A sausage brand's events team wants a quadcopter shaped like a hot dog in its bun. It flies over a crowd-free strip at fairs and drops one wrapped hot dog on command. The company's workshop will build one aircraft and one spare a year, and will repair them between events, so parts must be affordable in ones and twos.

The team flies outdoors, often off wet grass and in light rain. One person must reload it in the field without tools and with the power off. The pilot has to tell front from rear at dusk. A lost radio signal or a dead battery must not let the load fall. Anyone handling the aircraft must be able to cut all power from outside, with a hand well away from the propellers.

The team already owns chargers for 22.2 V packs and a 2.4 GHz transmitter. The display stand and artwork fix the body's length. Between events the aircraft travels in a case with its propellers off.

| Need | Target or limit |
|---|---|
| Number a year | 2 |
| Payload | one hot dog, 150 g, 170 × 56 × 52 mm |
| Take-off mass, loaded | 2.95 kg |
| Hover power | 410 W at 22.2 V |
| Flight time, loaded | 15 min |
| Body length, without propellers | 610 mm |
| Case room, propellers off | 420 mm wide, 280 mm high |
| Landing | 1 m/s descent without damage |
| Weather | light rain and wet grass; no water at the electrics |
| Power cut-off | from outside, at least 60 mm below the blades |
| Load security | stays held without signal or power |
| Reloading | one person, no tools, power off |
| Parts and outside work | €5,000 per aircraft |

**Design reasoning**

**What the loads are**

At 2.95 kg the rotors carry 28.9 N. In a 1 m/s landing I estimate 150 N on each foot, still to be tested. That is 600 N on about 3.2 kg, or 19 g, and it sizes legs, tray and latch. The hot dog then weighs 0.15 × 186 = 28 N.

**Choosing the layout**

| Choice | Taken | Alternative | Why it loses |
|---|---|---|---|
| Propellers | four of 305 mm | four of 254 mm | Hover power rises as 1/diameter: 410 × 305/254 = 492 W at 2.95 kg |
| Body | watertight hull inside a thin costume | open tube frame with sealed boxes | Every board and speed controller needs its own box and glands; the hull needs one seam and one hatch |
| Hull making | two formed halves | injection moulding, or printed sections | Moulds don't pay for two a year; a printed hull 371 mm square needs more watertight joints |
| Drop | cloth net, open on one side | two rigid bun doors | Left hanging after the drop, leaves 48 mm wide would strike the ground, since the bun clears it by only 25 mm; they need longer legs or a drive to close them |
| Arms | fixed | folding | At 371 mm over the pods the aircraft already fits the case |

The pods stand 318 mm apart, which leaves 13 mm between propeller tips. The sausage is 610 mm long and 154 to 158 mm wide. It lies fore and aft of the hull, with the bun below.

**Lift and energy**

Four discs have 0.292 m². At 28.9 N the air passes through them at 6.35 m/s, which is 184 W of ideal power; at 45% overall efficiency that is 410 W. The sausage lies under part of each disc, so this needs measuring.

Each motor gives 17.6 N at full throttle, 70 N in all, or 2.2 times the weight of a 3.23 kg aircraft. That takes its peak torque of 0.38 N·m. Hover needs 7.9 N, so 0.38 × 7.9/17.6 = 0.17 N·m, within the 0.3 N·m it is rated for. The propeller sits directly on the bell, whose shaft runs in two 4 × 9 × 4 bearings. In the arm, 17.6 N at 100 mm gives 1.8 N·m on a section of about 3,600 mm³: 0.5 MPa, where ABS yields at about 40 MPa. Thrust is no issue for the arm.

The pack is 22.2 V × 5.5 Ah = 122 Wh and weighs 750 g. Its voltage suits the team's chargers.

**Keeping water out**

The hull halves are 2 mm ABS. Frames bonded inside carry the seam faces, because a formed edge is too uneven to seal on. A 2 mm cord lies in a groove 1.5 mm deep, squeezed 25%. Twenty-eight screws from below close the seam, each on a sealing washer. Foam under the hatch is squeezed from 2 to 1.4 mm against hard stops. The barometer breathes through two water-repellent sintered discs in the belly.

The speed controllers lie in four belly windows, bonded to an aluminium hanger that closes the windows from outside. Its 0.05 m² sheds their 10 W at about 25 K, taking 8 W/m²K.

**Dropping one hot dog and nothing else**

The net hangs from a rod along one side. On the other side a hook snaps over a 2 mm pin. The pin lies across the load, so two cheeks carry the weight and the servo meets only friction. An 8 mm crank turning 90° draws the pin through an 18 mm link by 8 + 18 − √(18² − 8²) = 9.9 mm; the hook is free after 8.6 mm. The crank's lever grows to 8.8 mm, so the servo's rated 0.06 N·m gives at least 0.06/0.0088 = 6.8 N against the 2 N needed.

With signal or power gone, the load can't draw the pin. Vibration could, if the crank stood 45° off the link, where only the friction of the servo's gears would resist. So crank and link lie in line while the pin is shut, and no push along the pin can turn the crank. The servo's end point is set to that line.

To reload, the aircraft is raised, because the bun clears the ground by only 25 mm. The hot dog goes up through the 96 × 191 mm opening in the bun and the hook is pushed up a funnel until it snaps over the pin, which the pilot must shut before cutting the power. I estimate 6 N for that.

**Legs that take the landing**

Each strut is a 6 × 4 mm carbon tube leaning 27.5° outward. If the feet slide, 150 N acts 53 mm outside the socket's mouth: 150 × 53 / 17 mm³ = 470 MPa, about half of what pultruded carbon bears. Rubber feet grip and cushion, and aluminium skids tie them in pairs.

The sockets' screws are the tighter point. The foot stands 43 mm to the side of their line, and the flat seat is only 6.7 mm wide on that side: 150 × (43 − 6.7)/6.7 ≈ 810 N over two screws.

**Materials and processes for two a year**

The cost aim rules out injection moulds and favours bought motors, propellers and electronics.

| Pieces | Material | Process | What it asks of the shape |
|---|---|---|---|
| Hull halves | ABS | vacuum formed, milled, painted | draft; flat seats skimmed afterwards |
| Upper frames | ASA | filament printed | flat seam face down |
| Lower frames | tough resin | resin printed | watertight screw wells, groove upward |
| Sausage, bun, hatch, fairings, arming mount | tough resin | resin printed, painted | supports on hidden faces; long shapes split |
| Hatch ring, release bracket, net hook, tray | PETG | filament printed | one flat face |
| Strut sockets | PA12 | laser sintered | bores open at one end, to let the powder out |
| Formers, motor pads, doublers | aluminium 5052-H32 | laser cut | flat |
| Hanger | aluminium 5052-H32 | laser cut and bent | one thickness |
| Propeller caps | aluminium 6061-T6 | turned | round |
| Skids, net rod | aluminium 6061-T6 | sawn; rod ends drilled and tapped | straight stock |
| Latch pin; link | stainless 303; 304 | turned; laser cut | simple outlines |
| Net, casing; gasket | coated fabric; foam | laser cut | flat blanks |
| Feet | EPDM rubber | pressed in a hand mould | one cavity for each hand |
| Power board | FR4 | circuit board with four layers of heavy copper | flat outline |

Motor screws clamp through an aluminium pad to an aluminium doubler, so no plastic creeps under them. Silver caps have right-hand threads and black caps left-hand ones, and each tightens as its motor speeds up.

**Leads, and the plug that cuts everything**

The pack's positive lead runs through a loop plug on the right flank. It goes in last, with the hatch shut. Its upper edge is 75 mm below the lowest blade edge, and it lies outside both discs. Its contacts would be open to the rain, so a self-adhesive foam strip round the plug, its ends meeting underneath, makes a collar that is squeezed from 5 to 4 mm on the mount's face. A rubber cap, to be kept in the aircraft's case, must close the socket when it is empty; it isn't in the model yet.

A power board on the hull floor feeds the four controllers through separate 30 A fuses, with one 5 V regulator for flight control and another for servo and lamps. Motor leads pass through closed eyes in the upper frames, away from the seam, and plug in through the hatch. Green lamps in front and red ones behind have plugs under the arms, so the legs come off, one skid's pair at a time, without cutting wire. Whether the pilot can tell front from rear by them at dusk must be tried over the length of the strip; if not, they need brighter lamps. The receiver works at 2.4 GHz, but must also speak the protocol of the team's transmitter: which one is it?

**Building and servicing it**

1. Bond frames, vents and arming mount into the lower hull; fit hanger, controllers, release and boards.
2. Bond frames, doublers and hatch ring into the upper hull; fit the motors.
3. Lay the cord, close the hull, and push on the motor plugs through the hatch.
4. Fit the legs, then the sausage ends on their formers, the net, the bun and the skids.
5. Lower the battery on its tray, close the hatch on four thumb screws, and fit propellers and caps.

The frames are bonded in, so a broken one costs a hull half. Whether that can be afforded between events stays open: a spare upper and lower half, with frames, must be costed.

**Check against the brief**

| Target | Verdict |
|---|---|
| Two a year | met; no piece needs an injection mould |
| Payload | met: there is 189.6 mm between the hanger's legs for 170 mm; apart from the net and its ring, the tightest gap is 2 mm, beside the load at the release link's screws |
| 2.95 kg loaded | missed: estimated 3.08 kg empty, 3.23 kg loaded. Costume and bun cost 540 g; formed from thinner sheet instead of printed, they must shed 280 g and whatever the plug's move adds, at the cost of moulds. That leaves less than half their weight, so a formed piece must be tried in the propellers' wash |
| 410 W | missed: 410 × (3.23/2.95)^1.5 = 470 W; at 2.95 kg it would be 410 W again, with nothing to spare, so hover must be measured with the sausage in place |
| 15 min | missed: 470 W × 0.25 h = 117 of 122 Wh, but a lithium pack should keep about a fifth, which leaves about 12 min. At 410 W it would be 0.8 × 122/410 = 0.238 h, or 14 min: is that enough for the team? |
| 610 mm long | met: 2 × (224 + 81) = 610 mm |
| Case room | met: 371 mm wide of 420, 239 mm high of 280 with caps on |
| 1 m/s landing | to be tested, above all the socket screws, at about 400 N each if they share evenly, and the sockets' roots, at up to 150 N × 59 mm / 335 mm³ = 26 MPa. Printed PETG bears hardly more across its layers, so the sockets are sintered from PA12, which takes about 45 MPa in every direction |
| Weather | to be tested: the hull, and the loop plug's collar, which is squeezed (5 − 4)/5 = 20%. The release servo lies outside the hull, where an unsealed one would miss the need, so it is a waterproof one |
| Cut-off 60 mm below blades | missed: the plug is 75 mm below them, but the hand reaches in under the discs and so isn't well away. The plug must move low into the sausage's tail end, reached from behind; its bracket there and the longer leads, sealed where they leave the hull, have to be worked out |
| Load held without signal or power | to be tested: the load can't draw the crosswise pin, and a shaken pin can't turn a crank that lies in line with its link. Gear friction has only the shake of crank and link themselves to hold, in a landing about 0.001 kg × 186 m/s² × 0.008 m = 0.0015 N·m. On a lost signal the flight controller must go on commanding the pin shut; that has to be set, and tried with the transmitter off |
| Reloading | to be tested: no tools needed, but one person must raise the aircraft on a stand and push the hook home |
| €5,000 | not costed; formed hull and bought drives serve it, the costume's moulds add to it |

The model that follows doesn't yet have the lighter costume, the plug's move, the socket's cap or the reloading stand. I won't release it before all four are in, the whole is costed and the team has answered on the flight time and the transmitter.

design.py (build123d, millimetres) builds the pieces and their assembly, and ends with product, the parts list, where each made piece names the folder of its shop programs. Its other words: bodies: what moves as one, the first standing still; joins: how the copies of a body hold; joints: a tree, each at 0 in the pose drawn; after: joints that move first; holds_by: the pair that keeps a setting, or hand, or load; loose: taken away before the rest moves; lifted: off the floor for this move; loops: pins that close a linkage; cables: drawn only; order: each copy with the way it comes from, and how far; show: about six seconds of the product at work; yearly: how many are made in a year; spec: the ratings, loads, sizes and flows of such a product; drives: what moves each axis; tools: tool points with their payload; balances: it walks, flies, swims or balances. Part 1 of 3:

FILE: design.py
"""Hot dog delivery quadcopter. The nose points to -y; heights of the airframe count from the hull's seam."""
import math
from copy import deepcopy
from functools import cache

from build123d import *


SEAM = 164  # the hull's seam above the ground

# Hull. An arm is built along +x and set on the four diagonals.
ARM_ANGLES = (45, 135, 225, 315)
POD_AT = 225
HULL_WALL = 2
RIM = 0.2  # half of the seam's gap; the frames meet and set it
BAND_STEP, BAND_KNEE, BAND_TOP = 1.8, 4.2, 5.9  # the raised band round the seam
DECK = 38
BELLY, BELLY_WALL = 48, 1.7  # what is left of the sheet where it is skimmed flat for the hanger
DRAFT = 0.06
# along the arm, half width, height, depth
ARM_ROWS = [(25, 104, 46, 59), (45, 84, 44, 56), (65, 64, 41, 46), (85, 45, 35, 34), (105, 31, 28.5, 27), (125, 23.5, 24, 25),
            (145, 20, 22, 26), (165, 18, 20.5, 28), (185, 17, 19, 30), (205, 16, 18, 32), (225, 15.5, 17, 33)]
POD_R, POD_TOP, POD_TOP_R, POD_EDGE = 24.7, 23, 23.4, 3.5
POD_DEPTH, POD_FOOT_R, POD_DOME = 45, 19.5, 18.5
PAD_AT, PAD_DEPTH, PAD_LENGTH, PAD_WIDTH, PAD_EDGE = 124.5, 29, 43, 19, 3.5  # flat seat of a strut socket
SCREW_PAIRS = [(70, 40), (100, 23), (163, 9)]
HULL_SCREWS = [(x, s * y) for x, y in SCREW_PAIRS for s in (1, -1)] + [(POD_AT, 0)]
HULL_SCREW_HOLE, WASHER_D, WASHER_T = 6.6, 6, 0.5
LEAD_AT, LEAD_HOLE, LEAD_TOP, LEAD_PITCH = 191, 9, 19, 2.5
PEG_AT, PEG_HOLE, PEG_TOP = 96, 3, 30.5
VENTS, VENT_D, VENT_L = [(-56, -9), (-56, 9)], 12, 2  # the barometer's ports lie in the belly, sheltered from the propellers' wash
LAMP_PLUG_AT, LAMP_SOCKET_Z = 88, -28  # its hole lets the board's plug through
SERVO_LEAD_AT = (61, 0)  # its hole lets the servo's plug through
BOND = 0.15  # glue line
M3_CLEAR, M3_TAP, TAPPING_PILOT, TAPPING_CLEAR, CLINCH_HOLE = 3.4, 2.5, 2.3, 3.2, 4.2

# Arm frames: a rail along the seam, ribs and bosses, bonded into the hull
RIB, STRINGER_H, RAIL_H = 2, 6, 4.2
SEAL_IN, SEAL_D, GROOVE_W, GROOVE_DEPTH, GROOVE_LIP = 4.6, 2, 2.6, 1.5, 1.1  # the cord is squeezed 25% and fills 80% of its groove
RAIL_IN = SEAL_IN + GROOVE_W / 2 + GROOVE_LIP  # like SEAL_IN, from the band's face
STRINGER = [(80, 50), *SCREW_PAIRS[:2]]
RIBS, RIB_SPAN = [x for x, _ in SCREW_PAIRS[1:]], 80
EYE_HALF, EYE_SILL, EYE_EAVES, LEAD_Z = 4.5, 4, 9, 7  # closed eyes in the upper ribs keep the motor's leads out of the seam
UPPER_BOSS_D, LOWER_BOSS_D, HEAD_SEAT, PILOT_DEPTH, BOSS_CLEAR = 7, 9.6, 4.5, 11, 3.6
DOWEL_AT, DOWEL_D, DOWEL_L, DOWEL_FLOAT, LEAD_IN, PEG_PLAY = (85, 31), 3, 10, 0.5, 0.4, 0.2
DOUBLER_D, DOUBLER_T = 38, 1.9
MOTOR_PAD, MOTOR_PAD_T, MOTOR_PAD_PLAY = (31, 27), 2.28, 0.3  # stands through the skin, so that the motor's screws clamp only metal

# Hatch: regular octagons, across flats
HATCH_AF, HATCH_EDGE, HATCH_SHOULDER_AF, HATCH_SHOULDER, HATCH_H, CROWN_D = 140, 2.2, 74, 16.5, 23.7, 42
HATCH_WALL, FACET_H, CROWN_STEP = 1.6, 1.2, 0.6
OPENING_AF, OPENING_R, COAMING_AF, COAMING_BORE_AF, RING_AF, RING_T, COAMING_H = 113.8, 6, 113.2, 110, 126, 7.5, 3.2
THUMB_R, THUMB_D, THUMB_H, SCALLOP_AT, SCALLOP = 65, 8, 6.5, 71, (12.2, 16)
THUMB_SCREWS = [(THUMB_R, 0), (0, THUMB_R), (-THUMB_R, 0), (0, -THUMB_R)]
GASKET_T, GASKET_GAP, COLLAR_D, INSERT_DEPTH = 2, 1.4, 5.6, 5.5  # closed-cell foam, squeezed 30%
KEY_W, KEY_T, KEY_DEPTH, KEY_PLAY = 8, 3, 5, 0.4  # the hatch carries the compass, and seats one way only
GPS_SIZE, GPS_SEAT = (28, 28, 8), 19.5

# Side fairings: along y, and how far the section is sunk
FAIRING_ROWS = [(-54, 9), (-42, 0), (42, 0), (54, 9)]
FAIRING_INNER, FAIRING_OUTER, FAIRING_TOP, FAIRING_FOOT, FAIRING_WALL = 71.5, 95, 44, 6.5, 1.5

# Sausage: y, half width, centre height, half height
SAUSAGE_ROWS = [(-224, 77, -37.5, 71), (-196, 77, -36.5, 71.5), (-168, 77, -35, 72.5), (-140, 77, -33.5, 73.5), (-112, 77, -32, 74.5),
                (-84, 77, -31.5, 75.5), (-56, 77, -31.5, 75.5), (-28, 77, -32.5, 74.5), (0, 77, -34, 73), (28, 77, -35, 72), (56, 77, -36, 71),
                (84, 77, -36, 70.5), (112, 77.5, -35.5, 70.5), (140, 78, -34, 71), (168, 78.5, -31.5, 72), (196, 79, -27.5, 74), (224, 79, -24, 76)]
SAUSAGE_END = 81
SHELL_WALL = 1.2
SPLIT = 0.2  # half of the seam's gap
LAP_WIDTH, LAP_ROOT, LAP_T = 11, 5, 1.4
HULL_GAP = 0.9  # between shells and hull
TONGUE_Y, ARM_NOTCH_Y, ARM_NOTCH_TOP, SKIRT_TOP, SKIRT_FOOT, BAY_Y = 72, 100, -14, -45, -73, 150
SEAM_SCREW_X = 6
# seam screws: y of the section, and degrees from the top round the end
SEAM_SCREWS = {-1: [(-80, 0), (-112, 0), (-191, 0), (-224, 56), (-224, 116), (-224, 137)], 1: [(120, 0), (196, 0), (224, 56), (224, 116), (224, 137)]}

# Bun: y, half width, centre height, half height. Its tail is like its nose
BUN_ROWS = [(-210, 85, -86, 53), (-182, 84, -87, 52), (-154, 82, -88.5, 50), (-126, 81, -89.5, 48.5), (-98, 80.5, -90, 48), (-70, 81, -90, 48),
            (-42, 82, -90, 48), (-14, 83, -89.5, 48.5), (14, 84, -89.5, 48.5), (42, 85, -89, 49), (70, 85.5, -89, 49), (98, 86, -89, 49),
            (126, 86, -88, 49.5), (154, 86, -86.5, 50.5), (182, 86, -84.5, 52), (210, 86, -82, 53)]
BUN_END, BUN_TIPS = 25, [(32, -88, 16), (32, -78, 16)]  # each end rolls in to an oval that lies inside the sausage
BUN_GAP, BUN_LAP = 0.8, 8
DROP_X, DROP_Y = (-49, 47), 95.5  # the opening in the belly

# Motors and propellers
MOTOR_D, MOTOR_H, MOTOR_FOOT, MOTOR_PCD = 41.5, 22, 4.5, 19
STATOR_D, SHAFT_D, BEARING_D, BEARING_W, TUBE_D = 35, 4, 9, 4, 12
NECK_D, PROP_SEAT = 14, 30
PROP_D, PROP_PITCH, HUB_D, HUB_H = 305, 114, 17, 9
DRIVE_D, DRIVE_FLATS, STUD_D, STUD_L = 8, 6, 6, 6.5
BLADE_ROOT = 5.5
BLADE_ROWS = [(9, 4.6), (21, 3.2), (28.5, 2.5), (28.5, 2.1), (25.5, 1.8), (21.5, 1.5), (16, 1.2), (6.5, 0.9)]  # chord and thickness at even steps to the tip
CAP_D, CAP_H, CAP_FLANK, CAP_NOSE = 17, 13, 11, 5.5  # the last two are the radii of its ogive
CAP_THREAD = STUD_L + 3  # the tap goes three pitches past the stud's tip
CAP_DRILL, CAP_DRILL_DEPTH, TOMMY_D, TOMMY_Z = 5, CAP_THREAD + 1.5, 2.5, 8.2
# by arm: name, blade angle, way of turning (1: anticlockwise)
ROTORS = [("rear left", 111, 1), ("rear right", 46, -1), ("front right", 56, 1), ("front left", 24, -1)]

# Landing gear
LEG_XY = PAD_AT / math.sqrt(2)
LEG_LEAN, LEG_START = 27.5, 33  # the strut's axis crosses the pad's centre line this far under the seam
LEG_WAY = Vector(math.sin(math.radians(LEG_LEAN)), 0, -math.cos(math.radians(LEG_LEAN)))
STRUT_D, STRUT_WALL, STRUT_FROM, STRUT_L = 6, 1, -1, 126
SKID_D, SKID_WALL, SKID_Z, SKID_PAST = 7.938, 0.9, 14, 3
SKID_L = 2 * round(LEG_XY + SKID_PAST)
SOCKET_T, SOCKET_SCREWS, SOCKET_L, SOCKET_ROOT_D, SOCKET_D, TUBE_PLAY, FOOT_PLAY = 8.5, 14.5, 17, 18, 11, 0.3, 0.1
FOOT_X = 149
FOOT_ROWS = [(0, 0.5, 5.5, 6), (7, 1, 6.8, 7.2), (14, 0, 7.6, 8), (22, -3.5, 7.2, 7.4), (30, -7.3, 6.6, 6.2)]  # height, shift outward, half sizes
SLEEVE_FROM, SLEEVE_L, LAMP_FROM, LAMP_LEAD_D, TIE_FROM, TIE_W = 92, 18, 93, 2.2, 94, 4.8
LAMP_X = (STRUT_D + LAMP_LEAD_D) / 2

# Hanger and formers
SHEET, BEND_R, FORMER_T = 1.21, 1.5, 1.9
HANGER_X, HANGER_Y, HANGER_LEG_X, HANGER_FLANGE, HANGER_FOOT_Z, HANGER_FOOT_Y = 46, 96, 42, 17, -116, 114
HANGER_DEPTH = BELLY + 0.1  # it is bedded on a film of sealant
HANGER_WINDOWS = [(0, y, 56, 25) for y in (-76, 76)]
LEG_WINDOW, FORMER_WINDOWS = (0, -83, 30, 44), [(0, -58, 34, 36), (0, -12, 30, 36)]
FLANGE_Y, CORNER_R = HANGER_Y - 8, 4
POSTS = [(x, y) for x in (-36, 36) for y in (-30, 30)]
FORMER_BOLTS = [(x, z) for x in (-24, 24) for z in (-88, -78)]
FORMER_SCREWS = [(14, 18), (60, -52)]
FORMER_OUTLINE = [(32, -94), (67, -60), (67, -44), (30, -20), (20, 24)]
BUN_SCREWS = [(x, y) for x in (-22, 22) for y in (-106, 106)]

# Release
ROD_X, ROD_Z, ROD_D = -36, -108.5, 6.35
ROD_L, ROD_THREAD, ROD_DRILL = 2 * (HANGER_Y - SHEET), 8, 10
NET_T, NET_LENGTH, NET_CORNER, NET_TAB_TOP, NET_EYE_D = 0.5, 186, 3, -101.5, 2
CASING_L, CASING_R, CASING_SLOPE, CASING_FOLD, CASING_LEG = 188, 3.4, 45, 1.5, 17
NET_FLOOR = NET_T - CASING_R  # above the rod's axis
CASING_SIN, CASING_COS = math.sin(math.radians(CASING_SLOPE)), math.cos(math.radians(CASING_SLOPE))
CASING_RAMP = (CASING_R * CASING_COS - NET_FLOOR - (CASING_FOLD + NET_T) * (1 - CASING_COS)) / CASING_SIN
NET_FROM = (CASING_R + CASING_FOLD + NET_T) * CASING_SIN + CASING_RAMP * CASING_COS  # where the casing's legs close on the net
PIN_X, PIN_Z, PIN_D, PIN_TIP, PIN_POINT, PIN_L, PIN_HEAD_D, PIN_HEAD_L = 36, -86, 2, -6.5, 0.5, 22, 6, 7
HOOK_T, HOOK_SLOT, HOOK_THROAT, HOOK_ARM, HOOK_ROOT = 4.2, 2.6, 0.5, 1.8, 15  # each arm springs 0.75 aside, at 0.8% of strain
HOOK_MOUTH, HOOK_HORN, HOOK_BARB, HOOK_RAKE = (3.6, 7.4), 1.1, 1.6, 15  # the mouth is the lead-in; the barb bears on the pin's crown
HOOK_GRIP, HOOK_EYE, HOOK_EYE_D = [(-3, -48), (7, -48), (7, -30), (4, -24)], (0.8, -19.5), 2.6  # from the pin's axis
RING_D, RING_WIRE = 12, 1.2
RING_R = (RING_D - RING_WIRE) / 2
RING_X, RING_Z = PIN_X + HOOK_EYE[0] - RING_R, PIN_Z + HOOK_EYE[1]
NET_SPAN = RING_X - ROD_X - NET_T / 2 - NET_CORNER  # the flat floor, from under the rod
NET_TAPER, NET_NECK, NET_TIP, MESH = 44, 60, 22, 4.2
NET_BEND_TOP = NET_FLOOR + NET_CORNER
NET_SAG = (NET_EYE_D - RING_WIRE) / 3  # the cloth hangs on the ring's wire
NET_EYES = [(s * (RING_R + NET_SAG), RING_Z - ROD_Z - NET_SAG) for s in (-1, 1)]
MESHES = [(x, 12 * k) for x, count in ((24, 7), (35, 7), (46, 5)) for k in range(-count, count + 1)]
NET_SWING, DROP = 110, 140
CRANK, CRANK_SWING, LINK_L, LINK_W, LINK_T, LINK_HOLE = 8, 90, 18, 6, 0.91, 3.2
BUSH_D, BUSH_L = 3, 1.3
CHEEKS, CHEEK_R = [(-7.5, -2.5), (2.5, 14.5)], 4
FUNNEL_HALF, FUNNEL_Z, FUNNEL_LIP, FUNNEL_BACK = -CHEEKS[0][0], -100, 2.5, 43.5  # leads the hook between the cheeks
BRACKET_X, BRACKET_T, PIN_BORE = 48, 7.2, 2.3
BRACKET_SCREWS = [(4, -58.5), (56, -58.5)]
PIVOT_Y = PIN_TIP + PIN_L + PIN_HEAD_L / 2
PIN_TRAVEL = CRANK + LINK_L - math.sqrt(LINK_L ** 2 - CRANK ** 2)  # in a quarter turn
SERVO_Y, SERVO_Z = PIVOT_Y + LINK_L + CRANK, PIN_Z  # crank and link lie in line while the pin is shut, so that the pin can't turn the crank
SERVO_L, SERVO_W, SERVO_AXIS, SERVO_UP, SERVO_DOWN, SERVO_EARS, SERVO_EAR_T, SERVO_HOLES = 22.8, 12.2, 6.1, 6.8, 15.9, 32.3, 2.5, 27.8
SERVO_COLLAR, HORN_TOP, HORN_T = 10.8, 15, 2.5
SERVO_MID = SERVO_AXIS - SERVO_L / 2
SERVO_PLACE = Plane((BRACKET_X, SERVO_Y, SERVO_Z), x_dir=(0, -1, 0), z_dir=(-1, 0, 0)).location
SERVO_SCREWS = [(SERVO_MID + s * SERVO_HOLES / 2, 0) for s in (-1, 1)]
HOT_DOG = (56, 170, 52)

# Electrics
BOARD_SIZE, BOARD_CORNER, BOARD_T = (102, 84), 8, 1.6
LOWER_POST, UPPER_POST, MOUNT_H, FC_PITCH, FC_SIZE = 10, 15, 6, 30.5, 37
FC_HOLES = [(x * FC_PITCH / 2, y * FC_PITCH / 2) for x in (-1, 1) for y in (-1, 1)]
BOARD_Z = BELLY_WALL - BELLY + WASHER_T + LOWER_POST
TRAY_Z, TRAY_T, TRAY_WALL, TRAY_WALL_T, TRAY_PLAY = BOARD_Z + BOARD_T + UPPER_POST, 3.8, 12, 1.6, 1
BATTERY = (56, 96, 60)
STRAPS, STRAP_W, STRAP_T = (-15, 15), 16, 1.2
TRAY_CORNER, TRAY_TABS, STRAP_SLOT, STRAP_BAR = 5, [(0, 11), (-33, 18), (33, 18)], 2, 3  # its corners are cut to pass the hatch
FEED_AT, FEED_PITCH, FEED_HOLE, FEED_D = (-43, 0), 14, 4.4, 5.5  # the 10 AWG leads on the power board
XT30_AT = [(44, 18), (-44, 18), (-44, -18), (44, -18)]
# Keyed plugs: width, length and mated height; pitch and diameter of the pins
XT90_SIZE, XT30_SIZE, MR30_SIZE, LAMP_PLUG_SIZE = (10.2, 21.4, 32), (5.2, 10.2, 17), (5.4, 15, 20), (4.2, 6.4, 13)
XT90_PITCH, XT30_PITCH, MR30_PITCH, XT90_PIN, XT30_PIN = 11, 5, 3.5, 4.5, 2.7
NOSE, MOUTH, PIN_OUT = 0.3, 0.6, BOARD_T + 1.5  # the plug's nose and the socket's mouth as shares of the mated height
STOWED_Z, PLUG_PAD = 18, (2, 50, 25)  # the battery's plug and socket lie on a pad on the pack's side, under its straps
ARMING_AT, ARMING_TILT, ARMING_HOLE, ARMING_FLANGE_D, ARMING_TAB = (-90, 0, -28), 20, 28, 33, 10
PLUG_COLLAR_W, PLUG_COLLAR_T = 3, 4  # a foam strip 5 wide, drawn as the mount squeezes it
SERVO_PORT, FC_PORT, LAMP_PORTS = (46, 0), (0, -26), [(24, 35), (-24, 35), (-24, -35), (24, -35)]
PH_PITCH, HEADER_PITCH = 2, 2.54  # JST PH sockets and the servo's pin header
ESC_AT, ESC_SIZE, ESC_WINDOW, ESC_WINDOW_R, ESC_BOND = (17.5, 29), (44, 19, 7), (22, 48), 3.5, 0.1  # they lie on the hanger, which sheds their heat
ESC_SOCKET = (ESC_SIZE[0] - MR30_SIZE[0]) / 2
CORNERS = [(1, 1), (-1, 1), (-1, -1), (1, -1)]
ESC_WINDOWS = [(sx * ESC_AT[0], sy * ESC_AT[1]) for sx, sy in CORNERS]
MOTOR_LEAD_D, SERVO_CORE_D, LAMP_CORE_D, CORE_PITCH = 2.3, 1, 0.9, 1.4
RECEIVER_SIZE, AERIAL_L = (34, 8, 18), 31

UP = (Align.CENTER, Align.CENTER, Align.MIN)
DOWN = (Align.CENTER, Align.CENTER, Align.MAX)
FAR = 400


def block(x=(-FAR, FAR), y=(-FAR, FAR), z=(-FAR, FAR)):
    """A box between limits."""
    (x0, x1), (y0, y1), (z0, z1) = sorted(x), sorted(y), sorted(z)
    return Solid.make_box(x1 - x0, y1 - y0, z1 - z0, Plane((x0, y0, z0)))


def octagon(across_flats):
    return RegularPolygon(across_flats / 2, 8, major_radius=False, rotation=22.5)


# ---------------------------------------------------------------- hull

def arm_section(k, side, inset):
    """The band at the seam and the arch above it (side 1) or below it (side -1)."""
    before, row, after = ARM_ROWS[max(k - 1, 0)], ARM_ROWS[k], ARM_ROWS[min(k + 1, len(ARM_ROWS) - 1)]
    column = 2 if side > 0 else 3
    widen, deepen = (math.hypot(1, (after[i] - before[i]) / (after[0] - before[0])) for i in (1, column))
    half, band = row[1] - inset * widen, row[1] + (BAND_STEP - inset) * widen
    foot, knee, base = (RIM if inset == 0 else -3), BAND_KNEE - 0.4 * inset, BAND_TOP - 0.4 * inset
    rise = row[column] - inset * deepen - base
    at = lambda y, z: Vector(row[0], y, side * z)
    flank = [(band - DRAFT * foot, foot), (band - DRAFT * knee, knee), (half, base)]
    shoulder = 0.3 * inset  # keeps the wall even round the arch
    arch = [(half, base), (half - 1.2 * DRAFT * rise, base + 1.2 * rise + shoulder), (0.4 * half + shoulder, base + rise - shoulder / 2)]
    rim = [at(-y, z) for y, z in flank[::-1]] + [at(y, z) for y, z in flank]
    crown = Edge.make_bezier(*[at(y, z) for y, z in arch], *[at(-y, z) for y, z in arch[::-1]])
    return Wire([*(Edge.make_line(a, b) for a, b in zip(rim, rim[1:])), crown])


def socket_pad(inset):
    with BuildPart() as pad:
        with BuildSketch(Plane.XY.offset(inset - PAD_DEPTH)):
            with Locations((PAD_AT, 0)):
                SlotOverall(PAD_LENGTH - 1.6 * inset, PAD_WIDTH - 1.6 * inset)
        extrude(amount=12, taper=-12)
        fillet(pad.faces().sort_by(Axis.Z)[0].edges(), PAD_EDGE - inset)
    return pad.part


@cache
def arm_body(side, inset):
    """One arm with its pod and its share of the middle, inset from the outer skin."""
    foot, knee, base = (RIM if inset == 0 else -3), BAND_KNEE - 0.4 * inset, BAND_TOP - 0.4 * inset
    end, end_r, edge = (POD_TOP, POD_TOP_R, POD_EDGE) if side > 0 else (POD_DEPTH, POD_FOOT_R, POD_DOME)
    band = POD_R + BAND_STEP - inset
    with BuildPart() as arm:
        add(Solid.make_loft([arm_section(k, side, inset) for k in range(len(ARM_ROWS))]))
        with BuildSketch(Plane.XZ.move(Location((POD_AT, 0, 0)))) as pod:
            with BuildLine():
                Polyline([(r, side * z) for r, z in [(0, end - inset), (0, foot), (band - DRAFT * foot, foot), (band - DRAFT * knee, knee),
                                                     (POD_R - inset, base), (end_r - inset, end - inset)]], close=True)
            make_face()
            fillet(pod.vertices().group_by(Axis.Y)[-1 if side > 0 else 0].sort_by(Axis.X)[-1], edge - inset)
        revolve(axis=Axis((POD_AT, 0, 0), (0, 0, 1)))
        add(block((-5, ARM_ROWS[1][0]), (-50, 50), (side * foot, side * 60)))
        if side < 0:
            add(socket_pad(inset))
        add(block(z=(DECK - inset if side > 0 else inset * BELLY_WALL / HULL_WALL - BELLY, side * FAR)), mode=Mode.SUBTRACT)
    return arm.part


def quarter():
    """The quarter of the plan that belongs to one arm."""
    corners = [(0, 0, -100), (FAR, -FAR, -100), (FAR, FAR, -100)]
    return Solid.extrude(Face(Wire.make_polygon(corners)), (0, 0, 200))


def four_arms(shape):
    return [deepcopy(shape).rotate(Axis.Z, angle) for angle in ARM_ANGLES]


def on_arms(points):
    return [(Rot(0, 0, angle) * Pos(*p)).position for angle in ARM_ANGLES for p in points]


@cache
def hull_shell(side):
    with BuildPart() as shell:
        add(four_arms(arm_body(side, 0).cut(arm_body(side, HULL_WALL)) & quarter()))
    return shell.part


def motor_holes():
    return [(MOTOR_PCD / 2 * math.cos(math.radians(a)), MOTOR_PCD / 2 * math.sin(math.radians(a))) for a in (45, 135, 225, 315)]


UPPER_HOLES = {M3_CLEAR: THUMB_SCREWS, PEG_HOLE: on_arms([(PEG_AT, 0)]), LEAD_HOLE: on_arms([(LEAD_AT, 0)])}
LOWER_HOLES = {HULL_SCREW_HOLE: on_arms(HULL_SCREWS), LEAD_HOLE: [SERVO_LEAD_AT, *on_arms([(LAMP_PLUG_AT, 0)])], VENT_D: VENTS,
               M3_CLEAR: POSTS + on_arms([(PAD_AT + s * SOCKET_SCREWS, 0) for s in (-1, 0, 1)])}
ARMING = Plane(ARMING_AT, x_dir=Vector(0, 0, 1).rotate(Axis.Y, -ARMING_TILT), z_dir=Vector(-1, 0, 0).rotate(Axis.Y, -ARMING_TILT))  # the mount's face
ARMING_DEPTH = MOUTH * XT90_SIZE[2]


def make_upper_hull():
    with BuildPart() as hull:
        add(hull_shell(1))
        with BuildSketch(Plane.XY.offset(BAND_TOP + 1)):
            fillet(octagon(OPENING_AF).vertices(), OPENING_R)
            with PolarLocations(POD_AT, len(ARM_ANGLES), ARM_ANGLES[0]):
                SlotOverall(*(size + MOTOR_PAD_PLAY for size in MOTOR_PAD))
            for d, places in UPPER_HOLES.items():
                with Locations(*places):
                    Circle(d / 2)
        extrude(amount=DECK, mode=Mode.SUBTRACT)
    return hull.part


def make_lower_hull():
    with BuildPart() as hull:
        add(hull_shell(-1))
        with BuildSketch(Plane.XY.offset(-BAND_TOP - 1)):
            with Locations(*ESC_WINDOWS):
                RectangleRounded(*ESC_WINDOW, ESC_WINDOW_R)
            for d, places in LOWER_HOLES.items():
                with Locations(*places):
                    Circle(d / 2)
        extrude(amount=-BELLY, mode=Mode.SUBTRACT)
        with Locations(ARMING.location):
            Cylinder(ARMING_HOLE / 2, ARMING_DEPTH, align=DOWN, mode=Mode.SUBTRACT)
    return hull.part


def seam_line(inset):
    """The closed line round the hull's seam, so far inside the band's face, with one arm along +x."""
    flank = []
    for before, row, after in zip(ARM_ROWS[1:], ARM_ROWS[2:-2], ARM_ROWS[3:]):
        slope = (after[1] - before[1]) / (after[0] - before[0])
        flank.append(Vector(row[0], row[1] + BAND_STEP * math.hypot(1, slope)) + Vector(slope, -1).normalized() * inset)
    waist = Vector(1, 1) * (flank[0].X + flank[0].Y) / 2
    band, half = POD_R + BAND_STEP, ARM_ROWS[-2][1] + BAND_STEP
    pod, neck = Vector(POD_AT, 0), Vector(POD_AT - math.sqrt(band ** 2 - half ** 2), half)
    inward = (pod - neck).normalized()
    flank = [*flank[1:], neck - Vector(0, inset)]
    bend = [flank[-1], neck + (inward - Vector(0, 1)).normalized() * inset, neck + inward * inset]
    other = [Vector(point.X, -point.Y) for point in bend]
    edges = [Edge.make_spline([*(Vector(point.Y, point.X) for point in flank[::-1]), waist, *flank], tangents=[Vector(0, -1), Vector(1, 0)]),
             Edge.make_three_point_arc(*bend), Edge.make_three_point_arc(bend[-1], pod + Vector(band - inset, 0), other[-1]), Edge.make_three_point_arc(*other[::-1])]
    return Wire([edge.rotate(Axis.Z, -90 * k) for k in range(4) for edge in edges])


def make_hull_seal():
    """A cord, spliced to a ring; z = 0 is the floor of its groove."""
    line = seam_line(SEAL_IN).moved(Location((0, 0, SEAL_D / 2)))
    with BuildPart() as seal:
        with BuildSketch(Plane(line @ 0, z_dir=line % 0)):
            Circle(SEAL_D / 2)
        sweep(path=line)
    return seal.part


def frame_plan():
    """The arm's share of the plan outside the rail's inner edge. The hull's skin trims it to a rail that nests in the band."""
    with BuildSketch() as plan:
        with Locations((BOND / math.sqrt(2), 0)):
            Polygon((0, 0), (FAR, -FAR), (FAR, FAR), align=None)
        add(Face(seam_line(RAIL_IN)), mode=Mode.SUBTRACT)
    return plan.sketch


def stringers():
    """The two runs that tie an arm's inner bosses to its rail."""
    runs = [((x0, s * y0), (x1, s * y1)) for (x0, y0), (x1, y1) in zip(STRINGER, STRINGER[1:]) for s in (1, -1)]
    with BuildSketch() as sketch:
        for a, b in runs:
            SlotCenterPoint(((a[0] + b[0]) / 2, (a[1] + b[1]) / 2), b, RIB)
    return sketch.sketch


def make_upper_frame():
    """Its rail is the seal's land. Three webs carry the pod's boss to the pod's wall and to the motor doubler."""
    under_doubler, peg_seat = POD_TOP - HULL_WALL - DOUBLER_T - BOND, PEG_TOP - 6
    radial = math.degrees(math.atan2(DOWEL_AT[1], DOWEL_AT[0]))
    with BuildPart() as frame:
        extrude(frame_plan(), amount=RAIL_H, dir=(0, 0, 1))
        extrude(stringers(), amount=STRINGER_H)
        for x in RIBS:
            with BuildSketch(Plane.YZ.offset(x - RIB / 2)):
                Rectangle(RIB_SPAN, DECK, align=(Align.CENTER, Align.MIN))
                Polygon((-EYE_HALF, EYE_SILL), (EYE_HALF, EYE_SILL), (EYE_HALF, EYE_EAVES), (0, EYE_EAVES + EYE_HALF), (-EYE_HALF, EYE_EAVES), align=None, mode=Mode.SUBTRACT)
            extrude(amount=RIB)
        with BuildSketch(Plane.XZ):  # bracket under the peg
            Polygon((RIBS[0], peg_seat - 8), (RIBS[0], DECK), (PEG_AT - PEG_HOLE, DECK), (PEG_AT - PEG_HOLE, peg_seat), align=None)
        extrude(amount=PEG_HOLE / 2 + 0.5, both=True)
        with Locations(*HULL_SCREWS[:-1]):
            Cylinder(UPPER_BOSS_D / 2, DECK, align=UP)
        with BuildSketch():
            with Locations(HULL_SCREWS[-1]):
                Circle(UPPER_BOSS_D / 2)
                Rectangle(RIB, RIB_SPAN)
                Rectangle(RIB_SPAN, RIB, align=(Align.MIN, Align.CENTER))
        extrude(amount=under_doubler)
        with BuildSketch():
            with Locations(DOWEL_AT):
                SlotCenterToCenter(2 * DOWEL_FLOAT, UPPER_BOSS_D, rotation=radial)
        extrude(amount=DOWEL_L / 2 + 2)
        add(arm_body(1, HULL_WALL + BOND), mode=Mode.INTERSECT)
        with Locations((PEG_AT, 0, peg_seat + 1)):
            Cylinder((PEG_HOLE - PEG_PLAY) / 2, PEG_TOP - peg_seat - 1, align=UP)
        # The four dowel slots point at the hull's middle: they centre the halves however each has shrunk
        for extra, depth, taper in ((0, DOWEL_L / 2 + 0.5, 0), (2 * LEAD_IN, LEAD_IN + 0.1, 45)):
            with BuildSketch():
                with Locations(DOWEL_AT):
                    SlotCenterToCenter(2 * DOWEL_FLOAT, DOWEL_D + PEG_PLAY + extra, rotation=radial)
            extrude(amount=depth, taper=taper, mode=Mode.SUBTRACT)
        with Locations(*HULL_SCREWS):
            Cylinder(TAPPING_PILOT / 2, PILOT_DEPTH, align=UP, mode=Mode.SUBTRACT)
            Cone(TAPPING_PILOT / 2 + LEAD_IN, TAPPING_PILOT / 2, LEAD_IN, align=UP, mode=Mode.SUBTRACT)
    return frame.part


def make_lower_frame():
    """Its rail has the seal's groove. A keel and a rib carry the strut socket's bosses."""
    socket_screws = [(PAD_AT + s * SOCKET_SCREWS, 0) for s in (-1, 1)]
    floor = PAD_DEPTH - HULL_WALL
    with BuildPart() as frame:
        extrude(frame_plan(), amount=RAIL_H, dir=(0, 0, -1))
        extrude(stringers(), amount=-STRINGER_H)
        with BuildSketch():
            with Locations(*[(x, 0) for x in RIBS], socket_screws[1]):
                Rectangle(RIB, RIB_SPAN)
            with Locations((RIBS[0], 0)):
                Rectangle(socket_screws[1][0] - RIBS[0], RIB, align=(Align.MIN, Align.CENTER))
        extrude(amount=-BELLY)
        with Locations(HULL_SCREWS[-1]):
            Box(RIB, RIB_SPAN, 2 * STRINGER_H, align=DOWN)
        with Locations(*HULL_SCREWS):
            Cylinder(LOWER_BOSS_D / 2, BELLY, align=DOWN)
        with Locations(DOWEL_AT):
            Cylinder(UPPER_BOSS_D / 2, DOWEL_L / 2 + 2, align=DOWN)
        add(arm_body(-1, HULL_WALL + BOND), mode=Mode.INTERSECT)
        with Locations(*socket_screws):
            Cylinder(UPPER_BOSS_D / 2, floor, align=DOWN)
        with Locations((PAD_AT, 0)):  # a peg enters the pad's middle hole
            Cylinder(M3_CLEAR / 2 + 0.6, floor, align=DOWN)
            Cylinder((M3_CLEAR - PEG_PLAY) / 2, PAD_DEPTH - LEAD_IN, align=DOWN)
        with BuildSketch():
            add(Face(seam_line(SEAL_IN - GROOVE_W / 2)))
            add(Face(seam_line(SEAL_IN + GROOVE_W / 2)), mode=Mode.SUBTRACT)
        extrude(amount=GROOVE_DEPTH, dir=(0, 0, -1), mode=Mode.SUBTRACT)
        with Locations(DOWEL_AT):
            Cylinder(DOWEL_D / 2 + 0.05, DOWEL_L / 2, align=DOWN, mode=Mode.SUBTRACT)
            Cone(DOWEL_D / 2 + 0.05, DOWEL_D / 2 + 0.05 + LEAD_IN, LEAD_IN, align=DOWN, mode=Mode.SUBTRACT)
        with Locations(*[(x, y, -floor) for x, y in socket_screws]):
            Cylinder(TAPPING_PILOT / 2, PILOT_DEPTH, align=UP, mode=Mode.SUBTRACT)
        with Locations(*HULL_SCREWS):
            Cylinder(BOSS_CLEAR / 2, BELLY, align=DOWN, mode=Mode.SUBTRACT)
        with Locations(*[(x, y, -HEAD_SEAT) for x, y in HULL_SCREWS]):
            Cylinder(HULL_SCREW_HOLE / 2 - 0.1, BELLY, align=DOWN, mode=Mode.SUBTRACT)
    return frame.part


def make_motor_doubler():
    with BuildPart() as doubler:
        with BuildSketch():
            Circle(DOUBLER_D / 2)
            with Locations(*motor_holes()):
                Circle(M3_CLEAR / 2, mode=Mode.SUBTRACT)
        extrude(amount=DOUBLER_T)
    return doubler.part


def make_motor_pad():
    """Its oblong outline pilots and clocks the motor in the pod's top"""
    with BuildPart() as pad:
        with BuildSketch():
            SlotOverall(*MOTOR_PAD)
            Circle(BEARING_D / 2, mode=Mode.SUBTRACT)
            with Locations(*motor_holes()):
                Circle(M3_CLEAR / 2, mode=Mode.SUBTRACT)
        extrude(amount=MOTOR_PAD_T)
    return pad.part


# ---------------------------------------------------------------- hatch and side fairings

def make_hatch_ring():
    """Bonded under the deck; its coaming stands through the opening and centres gasket and hatch."""
    with BuildPart() as ring:
        with BuildSketch():
            octagon(RING_AF)
            with Locations(*THUMB_SCREWS):
                Circle(4)
        extrude(amount=-RING_T)
        with BuildSketch():
            fillet(octagon(COAMING_AF).vertices(), OPENING_R)
        extrude(amount=HULL_WALL + COAMING_H)
        chamfer(ring.edges().group_by(Axis.Z)[-1], 0.4)
        with BuildSketch():
            fillet(octagon(COAMING_BORE_AF).vertices(), 4)
        extrude(amount=10, both=True, mode=Mode.SUBTRACT)
        with Locations((0, -OPENING_AF / 2, HULL_WALL + GASKET_GAP - KEY_DEPTH - KEY_PLAY)):  # keyway
            Box(KEY_W + 2 * KEY_PLAY, KEY_T, 10, align=(Align.CENTER, Align.MIN, Align.MIN), mode=Mode.SUBTRACT)
        with Locations(*THUMB_SCREWS):  # blind, so that water on a screw stays outside
            Cylinder(2, INSERT_DEPTH, align=DOWN, mode=Mode.SUBTRACT)
    return ring.part


def make_hatch_gasket():
    with BuildPart() as gasket:
        with BuildSketch():
            fillet(octagon(HATCH_AF - 1).vertices(), 4)
        extrude(amount=GASKET_T)
        with BuildSketch():
            fillet(octagon(OPENING_AF).vertices(), OPENING_R)
            with Locations(*THUMB_SCREWS):
                Circle(COLLAR_D / 2 + 0.2)
        extrude(amount=GASKET_T, mode=Mode.SUBTRACT)
    return gasket.part


def make_hatch():
    slope = (HATCH_SHOULDER - HATCH_EDGE) / (HATCH_AF - HATCH_SHOULDER_AF) * 2
    sink = HATCH_WALL * math.hypot(1, slope)
    rim_h = HATCH_EDGE + (HATCH_AF - OPENING_AF) / 2 * slope - sink
    with BuildPart() as hatch:
        for z, across in ((0, HATCH_AF), (HATCH_EDGE, HATCH_AF), (HATCH_SHOULDER, HATCH_SHOULDER_AF)):
            with BuildSketch(Plane.XY.offset(z)):
                octagon(across)
        loft(ruled=True)
        with BuildSketch(Plane.XZ):  # round crown with a raised disc, over the satellite receiver
            with BuildLine():
                Bezier((HATCH_SHOULDER_AF / 2 + 9, HATCH_SHOULDER - 6), (HATCH_SHOULDER_AF / 2 - 4, HATCH_H - 1.5 - CROWN_STEP), (CROWN_D / 2, HATCH_H - CROWN_STEP))
                Polyline((CROWN_D / 2, HATCH_H - CROWN_STEP), (CROWN_D / 2 - CROWN_STEP / 2, HATCH_H), (0, HATCH_H), (0, HATCH_SHOULDER - 6), (HATCH_SHOULDER_AF / 2 + 9, HATCH_SHOULDER - 6))
            make_face()
        revolve(axis=Axis.Z)
        run = (HATCH_AF - HATCH_SHOULDER_AF) / 2 * math.hypot(1, slope)
        for angle in ARM_ANGLES:  # a raised facet toward each arm
            facet = Plane(Rot(0, 0, angle) * Pos(HATCH_AF / 2, 0, HATCH_EDGE) * Rot(0, math.degrees(math.atan(slope)), 0))
            for lift, inset in ((-0.5, 0), (FACET_H, 2)):
                with BuildSketch(facet.offset(lift)):
                    Polygon((-1 - inset, -27.5 + 1.4 * inset), (-1 - inset, 27.5 - 1.4 * inset), (inset - run + 2, 15.5 - inset), (inset - run + 2, inset - 15.5), align=None)
            loft(ruled=True)
        for z, across in ((0, OPENING_AF), (rim_h, OPENING_AF), (HATCH_SHOULDER - sink, HATCH_SHOULDER_AF), (GPS_SEAT + 2, CROWN_D)):
            with BuildSketch(Plane.XY.offset(z)):
                octagon(across)
        loft(ruled=True, mode=Mode.SUBTRACT)
        with BuildSketch(Plane.XY.offset(HATCH_EDGE)):  # arched scallops round the thumb screws
            with PolarLocations(SCALLOP_AT, 4):
                Ellipse(*SCALLOP)
        extrude(amount=HATCH_H, mode=Mode.SUBTRACT)
        with BuildSketch(Plane.YZ):  # key: turned wrongly, it stands on the coaming and the screws don't reach
            back, top = KEY_PLAY - OPENING_AF / 2, rim_h + sink / 2
            Polygon((back, 0), (back, LEAD_IN - KEY_DEPTH), (back + LEAD_IN, -KEY_DEPTH), (back + KEY_T, -KEY_DEPTH), (back + KEY_T, top + KEY_T * slope),
                    (back - 1, top - slope), (back - 1, 0), align=None)
        extrude(amount=KEY_W / 2, both=True)
        with Locations(*THUMB_SCREWS):  # collars stop on the deck and set the gasket's squeeze
            Cylinder(COLLAR_D / 2, GASKET_GAP, align=DOWN)
            Cylinder(M3_CLEAR / 2, HATCH_H, mode=Mode.SUBTRACT)
    return hatch.part


def fairing_body(inset):
    sections = []
    for y, sunk in FAIRING_ROWS:
        x0, x1, top, foot = FAIRING_INNER + inset, FAIRING_OUTER - inset - sunk / 2, FAIRING_TOP - 1.4 * inset - sunk, FAIRING_FOOT - inset
        y -= math.copysign(inset, y)
        arc = Edge.make_bezier((x0, y, top), (x0 + 0.5 * (x1 - x0), y, top - 5), (x1, y, foot + 0.55 * (top - foot)), (x1, y, foot))
        sections.append(Wire([arc, Edge.make_line((x1, y, foot), (x0, y, foot)), Edge.make_line((x0, y, foot), (x0, y, top))]))
    return Solid.make_loft(sections, ruled=True)


def hull_outside(side, gap, angles):
    """The hull's skin with a gap round it, on the arms at those angles."""
    return [(arm_body(side, -gap) & quarter()).rotate(Axis.Z, angle) for angle in angles]


def make_side_fairing():
    with BuildPart() as fairing:
        add(fairing_body(0))
        add(fairing_body(FAIRING_WALL), mode=Mode.SUBTRACT)
        for hull in hull_outside(1, BOND, (45, -45)):
            add(hull, mode=Mode.SUBTRACT)
    return fairing.part


# ---------------------------------------------------------------- sausage and bun

def domed(rows, end, tips, inset):
    """The rows, inset from the skin, with a dome at each end that closes in on a tip (half width, centre height, half height)."""
    rows = [(y, w - inset, z, h - inset) for y, w, z, h in rows]
    turns = [math.radians(a) for a in (4, 20, 37, 54, 72)]
    caps = [[(row[0] + way * (end - inset) * math.cos(t), *(a + (b - a) * math.sin(t) for a, b in zip(tip, row[1:]))) for t in turns]
            for row, way, tip in zip((rows[0], rows[-1]), (-1, 1), tips)]
    return caps[0] + rows + caps[1][::-1]


def oval(y, half_width, z, half_height):
    """An elliptical section across y, which starts at the keel."""
    step = math.pi / 8
    points = [Vector(half_width * math.sin(k * step), y, z - half_height * math.cos(k * step)) for k in range(16)]
    return Wire([Edge.make_spline(points + points[:1], tangents=[Vector(half_width * step, 0, 0)] * 2, parameters=list(range(17)), scale=False)])


@cache
def sausage_body(inset):
    tips = [(0, row[2], 0) for row in (SAUSAGE_ROWS[0], SAUSAGE_ROWS[-1])]
    return Solid.make_loft([oval(*row) for row in domed(SAUSAGE_ROWS, SAUSAGE_END, tips, inset)])


@cache
def bun_body(inset):
    return Solid.make_loft([oval(*row) for row in domed(BUN_ROWS, BUN_END, BUN_TIPS, inset)])


@cache
def seam_screw_places(end):
    """Where the seam screws stand on the skin, with z along its normal."""
    places = []
    for y, angle in SEAM_SCREWS[end]:
        centre = min(SAUSAGE_ROWS, key=lambda row: abs(row[0] - y))[2]
        way = Vector(0, end * math.sin(math.radians(angle)), math.cos(math.radians(angle)))
        hits = sausage_body(0).faces().sort_by(SortBy.AREA)[-1].find_intersection_points(Axis((SEAM_SCREW_X, y, centre), way))
        point, normal = max(hits, key=lambda hit: hit[0].dot(way))
        places.append(Plane(point, z_dir=normal if normal.dot(way) > 0 else -normal).location)
    return places


def sausage_half(end, hand):
    """end: -1 the nose, 1 the tail. hand: 1 the half with the screw heads, -1 the half with the lap."""
    length, half = (end * SPLIT, end * FAR), (hand * SPLIT, hand * FAR)
    face = end * (HANGER_Y + FORMER_T)
    with BuildPart() as lugs:  # bosses for the former
        for (x, z), reach in zip(FORMER_SCREWS, ((0, 40), (30, 0))):
            with BuildSketch(Plane.XZ.offset(-face)):
                with Locations((hand * x, z)):
                    Circle(3.5)
                SlotCenterPoint((hand * (x + reach[0] / 2), z + reach[1] / 2), (hand * x, z), 2.4)
                with Locations((hand * x, z)):
                    Circle(TAPPING_PILOT / 2, mode=Mode.SUBTRACT)
            extrude(amount=10, dir=(0, end, 0))
        add(sausage_body(SHELL_WALL / 2), mode=Mode.INTERSECT)
    with BuildPart() as shell:
        add(sausage_body(0) & block(half, length))
        add(sausage_body(SHELL_WALL), mode=Mode.SUBTRACT)
        add(lugs.part)
        if hand < 0:  # the lap runs under the other half
            span, under = (end * (TONGUE_Y + 2 if end < 0 else HANGER_Y + 14), end * FAR), sausage_body(SHELL_WALL + 0.1)
            root = sausage_body(SHELL_WALL / 2) & block((-LAP_ROOT, -2 * SPLIT), span)
            lap = under & block((-3 * SPLIT, LAP_WIDTH), span)
            add([strip.cut(sausage_body(SHELL_WALL + 0.1 + LAP_T + k / 5)) for k, strip in enumerate((lap, root))])
            with Locations(*[place * Pos(0, 0, -SHELL_WALL - 0.6) for place in seam_screw_places(end)]):
                Cylinder(2.8, 5.5, align=DOWN)
        with Locations(*seam_screw_places(end)):
            Cylinder(1.2 if hand > 0 else 0.9, 16, mode=Mode.SUBTRACT)
        add(block(y=(0, end * TONGUE_Y), z=(SKIRT_TOP, FAR)), mode=Mode.SUBTRACT)
        add(block(y=(0, end * ARM_NOTCH_Y), z=(SKIRT_TOP, ARM_NOTCH_TOP)), mode=Mode.SUBTRACT)
        add(block(y=(0, end * BAY_Y), z=(-FAR, SKIRT_FOOT)), mode=Mode.SUBTRACT)
        for side in (1, -1):
            add(arm_body(side, -HULL_GAP).rotate(Axis.Z, math.degrees(math.atan2(end, hand))), mode=Mode.SUBTRACT)
    return shell.part


def make_nose_left():
    return sausage_half(-1, 1)


def make_nose_right():
    return sausage_half(-1, -1)


def make_tail_left():
    return sausage_half(1, 1)


def make_tail_right():
    return sausage_half(1, -1)


def bun_half(end):
    # The bun is longer than the printer's room, so it is bonded from two lengths
    screws = [(x, y, HANGER_FOOT_Z) for x, y in BUN_SCREWS if y * end > 0]
    with BuildPart() as pads:
        with Locations(*screws):
            Cylinder(5.5, 30, align=DOWN)
        add(bun_body(SHELL_WALL / 2), mode=Mode.INTERSECT)
    with BuildPart() as bun:
        add(bun_body(0) & block(y=(0, end * FAR)))
        add(bun_body(SHELL_WALL), mode=Mode.SUBTRACT)
        add(pads.part)
        if end > 0:  # the lap
            root = bun_body(SHELL_WALL / 2) & block(y=(0.3, LAP_ROOT))
            lap = bun_body(SHELL_WALL + BOND) & block(y=(-BUN_LAP, 1))
            add([strip.cut(bun_body(SHELL_WALL + BOND + LAP_T + k / 5)) for k, strip in enumerate((lap, root))])
        add(sausage_body(-BUN_GAP), mode=Mode.SUBTRACT)
        with BuildSketch(Plane.XY.offset(ROD_Z)):
            with Locations((sum(DROP_X) / 2, 0)):
                RectangleRounded(DROP_X[1] - DROP_X[0], 2 * DROP_Y, 3)
        extrude(amount=-40, mode=Mode.SUBTRACT)
        with Locations(*screws):
            Cylinder(M3_CLEAR / 2, 20, mode=Mode.SUBTRACT)
        with Locations(*[(x, y, z - 2.5) for x, y, z in screws]):
            Cylinder(3.3, 30, align=DOWN, mode=Mode.SUBTRACT)
    return bun.part


def make_bun_front():
    return bun_half(-1)


def make_bun_rear():
    return bun_half(1)


# ---------------------------------------------------------------- rotors

def make_motor_base():
    with BuildPart() as base:
        with BuildSketch(Plane.XZ):
            Polygon((SHAFT_D / 2 + 0.6, BEARING_W + 1), (BEARING_D / 2, BEARING_W + 1), (BEARING_D / 2, 0), (MOTOR_D / 2 - 3.5, 0), (MOTOR_D / 2 - 1, 1.5),
                    (MOTOR_D / 2 - 1, MOTOR_FOOT), (TUBE_D / 2, MOTOR_FOOT), (TUBE_D / 2, MOTOR_H - 3), (BEARING_D / 2, MOTOR_H - 3),
                    (BEARING_D / 2, MOTOR_H - 3 - BEARING_W), (SHAFT_D / 2 + 0.6, MOTOR_H - 3 - BEARING_W), align=None)
        revolve(axis=Axis.Z)
        with Locations(*motor_holes()):
            Cylinder(1.5, 2 * MOTOR_FOOT + 1, mode=Mode.SUBTRACT)
        with PolarLocations(MOTOR_D / 2 - 3, 3, -90, 270):  # drain slots
            Box(8, 9, 4, mode=Mode.SUBTRACT)
    return base.part


def make_motor_stator():
    """Twelve wound teeth on the base's bearing tube."""
    with BuildPart() as stator:
        with BuildSketch(Plane.XY.offset(MOTOR_FOOT + 2.5)):
            Circle(STATOR_D / 2)
            Circle(STATOR_D / 2 - 1.2, mode=Mode.SUBTRACT)
            with PolarLocations(STATOR_D / 2, 12, 15):
                Rectangle(4, 1.6, mode=Mode.SUBTRACT)
            Circle(TUBE_D / 2 + 3.5)
            Circle(TUBE_D / 2, mode=Mode.SUBTRACT)
        extrude(amount=10)
        with Locations((0, 0, MOTOR_FOOT + 7.5)):
            with PolarLocations(12.9, 12):
                Box(7.6, 4.4, 13)
    return stator.part


def make_motor_bearing():
    with BuildPart() as bearing:
        Cylinder(BEARING_D / 2, BEARING_W, align=UP)
        Cylinder(SHAFT_D / 2 + 0.02, BEARING_W, align=UP, mode=Mode.SUBTRACT)
    return bearing.part


def make_motor_bell():
    """Bell with fourteen magnets, shaft, retaining clip and propeller seat."""
    skirt, bore = MOTOR_FOOT + 0.6, MOTOR_D / 2 - 1.3
    with BuildPart() as bell:
        with BuildSketch(Plane.XZ):
            Polygon((0, -0.8), (SHAFT_D / 2, -0.8), (SHAFT_D / 2, 0.2), (3.5, 0.2), (3.5, 0.9), (SHAFT_D / 2, 0.9), (SHAFT_D / 2, MOTOR_H - 2.9), (3, MOTOR_H - 2.9),
                    (3, MOTOR_H - 2), (bore, MOTOR_H - 2), (bore, skirt), (MOTOR_D / 2, skirt), (MOTOR_D / 2, 8), (MOTOR_D / 2 - 0.4, 8.4), (MOTOR_D / 2, 8.8),
                    (MOTOR_D / 2, MOTOR_H - 0.8), (MOTOR_D / 2 - 0.8, MOTOR_H), (NECK_D / 2 + 1.5, MOTOR_H), (NECK_D / 2, MOTOR_H + 1.5),
                    (NECK_D / 2, PROP_SEAT), (0, PROP_SEAT), align=None)
        revolve(axis=Axis.Z)
        with Locations((0, 0, MOTOR_FOOT + 7.5)):
            with PolarLocations((STATOR_D / 2 + 0.3 + bore + 0.5) / 2, 14):
                Box(bore + 0.5 - STATOR_D / 2 - 0.3, 6, 11)
        with BuildSketch(Plane.XY.offset(MOTOR_H)):  # cooling windows
            with PolarLocations(13.8, 6):
                RectangleRounded(7, 8.5, 2.5)
        extrude(amount=-2, mode=Mode.SUBTRACT)
        with BuildSketch(Plane.XY.offset(PROP_SEAT)):
            Circle(DRIVE_D / 2 - 0.05)
            Rectangle(DRIVE_D, DRIVE_FLATS, mode=Mode.INTERSECT)
        extrude(amount=4)
        with Locations((0, 0, PROP_SEAT + 4)):
            Cylinder(STUD_D / 2, HUB_H - 4 + STUD_L, align=UP)
    return bell.part


def propeller(way):
    """Two twisted blades; way 1 turns anticlockwise from above."""
    sections = []
    for k, (chord, thick) in enumerate(BLADE_ROWS):
        radius = BLADE_ROOT + (PROP_D / 2 - BLADE_ROOT) * k / (len(BLADE_ROWS) - 1)
        twist = min(math.degrees(math.atan(PROP_PITCH / (2 * math.pi * radius))), 28)
        back, belly = [[Vector(radius, way * chord * a, thick * b).rotate(Axis.X, way * twist) + Vector(0, 0, HUB_H / 2) for a, b in side]
                       for side in ([(0.45, 0), (0.42, 1), (-0.1, 0.8), (-0.55, 0.08)], [(0.45, 0), (0.42, -0.6), (-0.1, -0.3), (-0.55, -0.08)])]
        sections.append(Wire([Edge.make_bezier(*back), Edge.make_line(back[-1], belly[-1]), Edge.make_bezier(*belly[::-1])]))
    blade = Solid.make_loft(sections)
    with BuildPart() as prop:
        Cylinder(HUB_D / 2, HUB_H, align=UP, rotation=(0, 0, 90))
        add([blade, blade.rotate(Axis.Z, 180)])
        with BuildSketch():
            Circle(DRIVE_D / 2)
            Rectangle(DRIVE_D + 1, DRIVE_FLATS + 0.1, mode=Mode.INTERSECT)
        extrude(amount=HUB_H, mode=Mode.SUBTRACT)
    return prop.part


def make_propeller_ccw():
    return propeller(1)


def make_propeller_cw():
    return propeller(-1)


def cap_profile():
    """Start of the flank, where it meets the nose, and the tip, as (radius, height)."""
    flank_r, nose_z = CAP_D / 2 - CAP_FLANK, CAP_H - CAP_NOSE
    flank_z = nose_z - math.sqrt((CAP_FLANK - CAP_NOSE) ** 2 - flank_r ** 2)
    k = CAP_FLANK / (CAP_FLANK - CAP_NOSE)
    return (CAP_D / 2, flank_z), (flank_r - flank_r * k, flank_z + (nose_z - flank_z) * k), (0, CAP_H)


def make_cap():
    start, meet, tip = cap_profile()
    with BuildPart() as cap:
        with BuildSketch(Plane.XZ):
            with BuildLine():
                RadiusArc(start, meet, -CAP_FLANK)
                RadiusArc(meet, tip, -CAP_NOSE)
                Polyline(tip, (0, CAP_DRILL_DEPTH), (CAP_DRILL / 2, CAP_DRILL_DEPTH), (CAP_DRILL / 2, CAP_THREAD), (STUD_D / 2, CAP_THREAD), (STUD_D / 2, 0), (CAP_D / 2, 0), start)
            make_face()
        revolve(axis=Axis.Z)
        with Locations(Location((0, 0, TOMMY_Z), (0, 90, 0))):  # for the bar that tightens it
            Cylinder(TOMMY_D / 2, CAP_D, mode=Mode.SUBTRACT)
    return cap.part


def potting(hole, depth, core, count, pitch):
    """Sealant that fills a hole in the hull round a row of leads."""
    with BuildPart() as plug:
        Cylinder(hole / 2 - 0.05, depth, align=DOWN)
        with GridLocations(0, pitch, 1, count):
            Cylinder(core / 2, depth, align=DOWN, mode=Mode.SUBTRACT)
    return plug.part

def make_motor_potting():
    return potting(LEAD_HOLE, HULL_WALL + 1, MOTOR_LEAD_D, 3, LEAD_PITCH)


def make_servo_potting():
    return potting(LEAD_HOLE, HULL_WALL + 1, SERVO_CORE_D, 3, CORE_PITCH)


def make_lamp_potting():
    """Beds a lamp's socket in the sloping skin. The origin is the arm's."""
    with BuildPart() as plug:
        with BuildSketch(Plane.XY.offset(LAMP_SOCKET_Z - 0.5)):
            with Locations((LAMP_PLUG_AT, 0)):
                Circle(LEAD_HOLE / 2 - 0.05)
                add(keyed(*LAMP_PLUG_SIZE[:2]), rotation=180, mode=Mode.SUBTRACT)
        extrude(amount=-LEAD_HOLE)
        add(arm_body(-1, 0), mode=Mode.INTERSECT)
    return plug.part


def make_vent():
    with BuildPart() as vent:
        Cylinder(VENT_D / 2 - 0.05, VENT_L, align=UP)
        chamfer(vent.edges().filter_by(GeomType.CIRCLE), LEAD_IN)
    return vent.part


# ---------------------------------------------------------------- landing gear

def leg_plane(origin):
    """z runs down the strut, x outward."""
    return Plane(origin, x_dir=(-LEG_WAY.Z, 0, LEG_WAY.X), z_dir=LEG_WAY)


def strut_socket(hand):
    """The origin is the middle of the hull's pad; hand turns the flange along the arm."""
    axis = leg_plane((0, 0, PAD_DEPTH - LEG_START))
    screws = [(s * SOCKET_SCREWS / math.sqrt(2), hand * s * SOCKET_SCREWS / math.sqrt(2)) for s in (-1, 1)]
    with BuildPart() as socket:
        with BuildSketch():
            SlotOverall(2 * SOCKET_SCREWS + 10, PAD_WIDTH, rotation=45 * hand)
        extrude(amount=-SOCKET_T)
        with Locations(axis.offset(-3).location):
            Cone(SOCKET_ROOT_D / 2, SOCKET_D / 2, SOCKET_L + 3, align=UP)
        add(block(z=(0, FAR)), mode=Mode.SUBTRACT)
        with Locations(axis.offset(STRUT_FROM).location):  # the strut runs on into the flange, so that the cone's root isn't bent alone
            Cylinder((STRUT_D + TUBE_PLAY) / 2, 2 * SOCKET_L, align=UP, mode=Mode.SUBTRACT)
        with Locations(axis.offset(SOCKET_L - 0.4).location):
            Cone((STRUT_D + TUBE_PLAY) / 2, (STRUT_D + TUBE_PLAY) / 2 + 0.5, 0.5, align=UP, mode=Mode.SUBTRACT)
        with Locations(*screws):
            Cylinder(TAPPING_CLEAR / 2, 3 * SOCKET_T, mode=Mode.SUBTRACT)
    return socket.part


def make_socket_a():
    return strut_socket(1)


def make_socket_b():
    return strut_socket(-1)


def make_strut():
    with BuildPart() as strut:
        Cylinder(STRUT_D / 2, STRUT_L, align=UP)
        Cylinder(STRUT_D / 2 - STRUT_WALL, STRUT_L, align=UP, mode=Mode.SUBTRACT)
    return strut.part


def make_skid():
    with BuildPart() as skid:
        Cylinder(SKID_D / 2, SKID_L)
        Cylinder(SKID_D / 2 - SKID_WALL, SKID_L, mode=Mode.SUBTRACT)
    return skid.part


STRUT_END = leg_plane((LEG_XY - FOOT_X, 0, SEAM - LEG_START)).offset(STRUT_FROM + STRUT_L)  # seen from the foot


def skid_end(hand):
    """The floor of the skid's bore in a foot; z runs along the skid."""
    return Plane((0, hand * (SKID_L / 2 - LEG_XY), SKID_Z), z_dir=(0, -hand, 0))


def foot(hand):
    """A rubber elbow that grips the ground and cushions the landing. The origin is under the skid; hand is the side on which the skid's bore is closed."""
    with BuildPart() as elbow:
        for z, shift, half_x, half_y in FOOT_ROWS:
            with BuildSketch(Plane.XY.offset(z)):
                with Locations((shift, 0)):
                    Ellipse(half_x, half_y)
        loft()
        with Locations(skid_end(hand).offset(-7).location):
            Cone(3.2, 5.2, 3.5, align=UP)
        with Locations(skid_end(hand).location):
            Cylinder((SKID_D + FOOT_PLAY) / 2, 20, align=UP, mode=Mode.SUBTRACT)
        with Locations(STRUT_END.location):
            Cylinder((STRUT_D + FOOT_PLAY) / 2, 30, align=DOWN, mode=Mode.SUBTRACT)
    return elbow.part


def make_foot_a():
    return foot(1)


def make_foot_b():
    return foot(-1)


def strut_and_lead(extra):
    """The section of a strut with the lamp's stem beside it, grown by extra."""
    with BuildSketch() as section:
        Circle(STRUT_D / 2 + extra)
        with Locations((LAMP_X, 0)):
            Circle(LAMP_LEAD_D / 2 + extra)
        with Locations((STRUT_D / 2, 0)):
            Rectangle(LAMP_LEAD_D, LAMP_LEAD_D / 2)
    return section.sketch


def make_lamp_sleeve():
    with BuildPart() as sleeve:
        with BuildSketch(Plane.XZ):
            Polygon((0, 0), (3.7, 0), (3.8, 9), (5.2, 13), (5.2, SLEEVE_L), (0, SLEEVE_L), align=None)
        revolve(axis=Axis.Z)
        extrude(strut_and_lead(0.5), amount=SLEEVE_L)
        extrude(strut_and_lead(0), amount=SLEEVE_L, mode=Mode.SUBTRACT)
    return sleeve.part


def make_lamp():
    """A 3 mm LED on a stiff sleeved stem, which lies along the strut and bends out over the foot."""
    with BuildPart() as lamp:
        with BuildLine(Plane.XZ) as lead:
            FilletPolyline((0, 0), (0, 19.2), (6.5, 21), (8.5, 32), radius=2.5)
        with BuildSketch():
            Circle(LAMP_LEAD_D / 2)
        sweep()
        with Locations(Plane(lead.wire() @ 1, z_dir=lead.wire() % 1).location):
            Cylinder(1.9, 1, align=UP)
            Cylinder(1.5, 5.2, align=UP)
        fillet(lamp.faces().filter_by(GeomType.PLANE).sort_by(Axis.Z)[-1].edges(), 1.3)
    return lamp.part
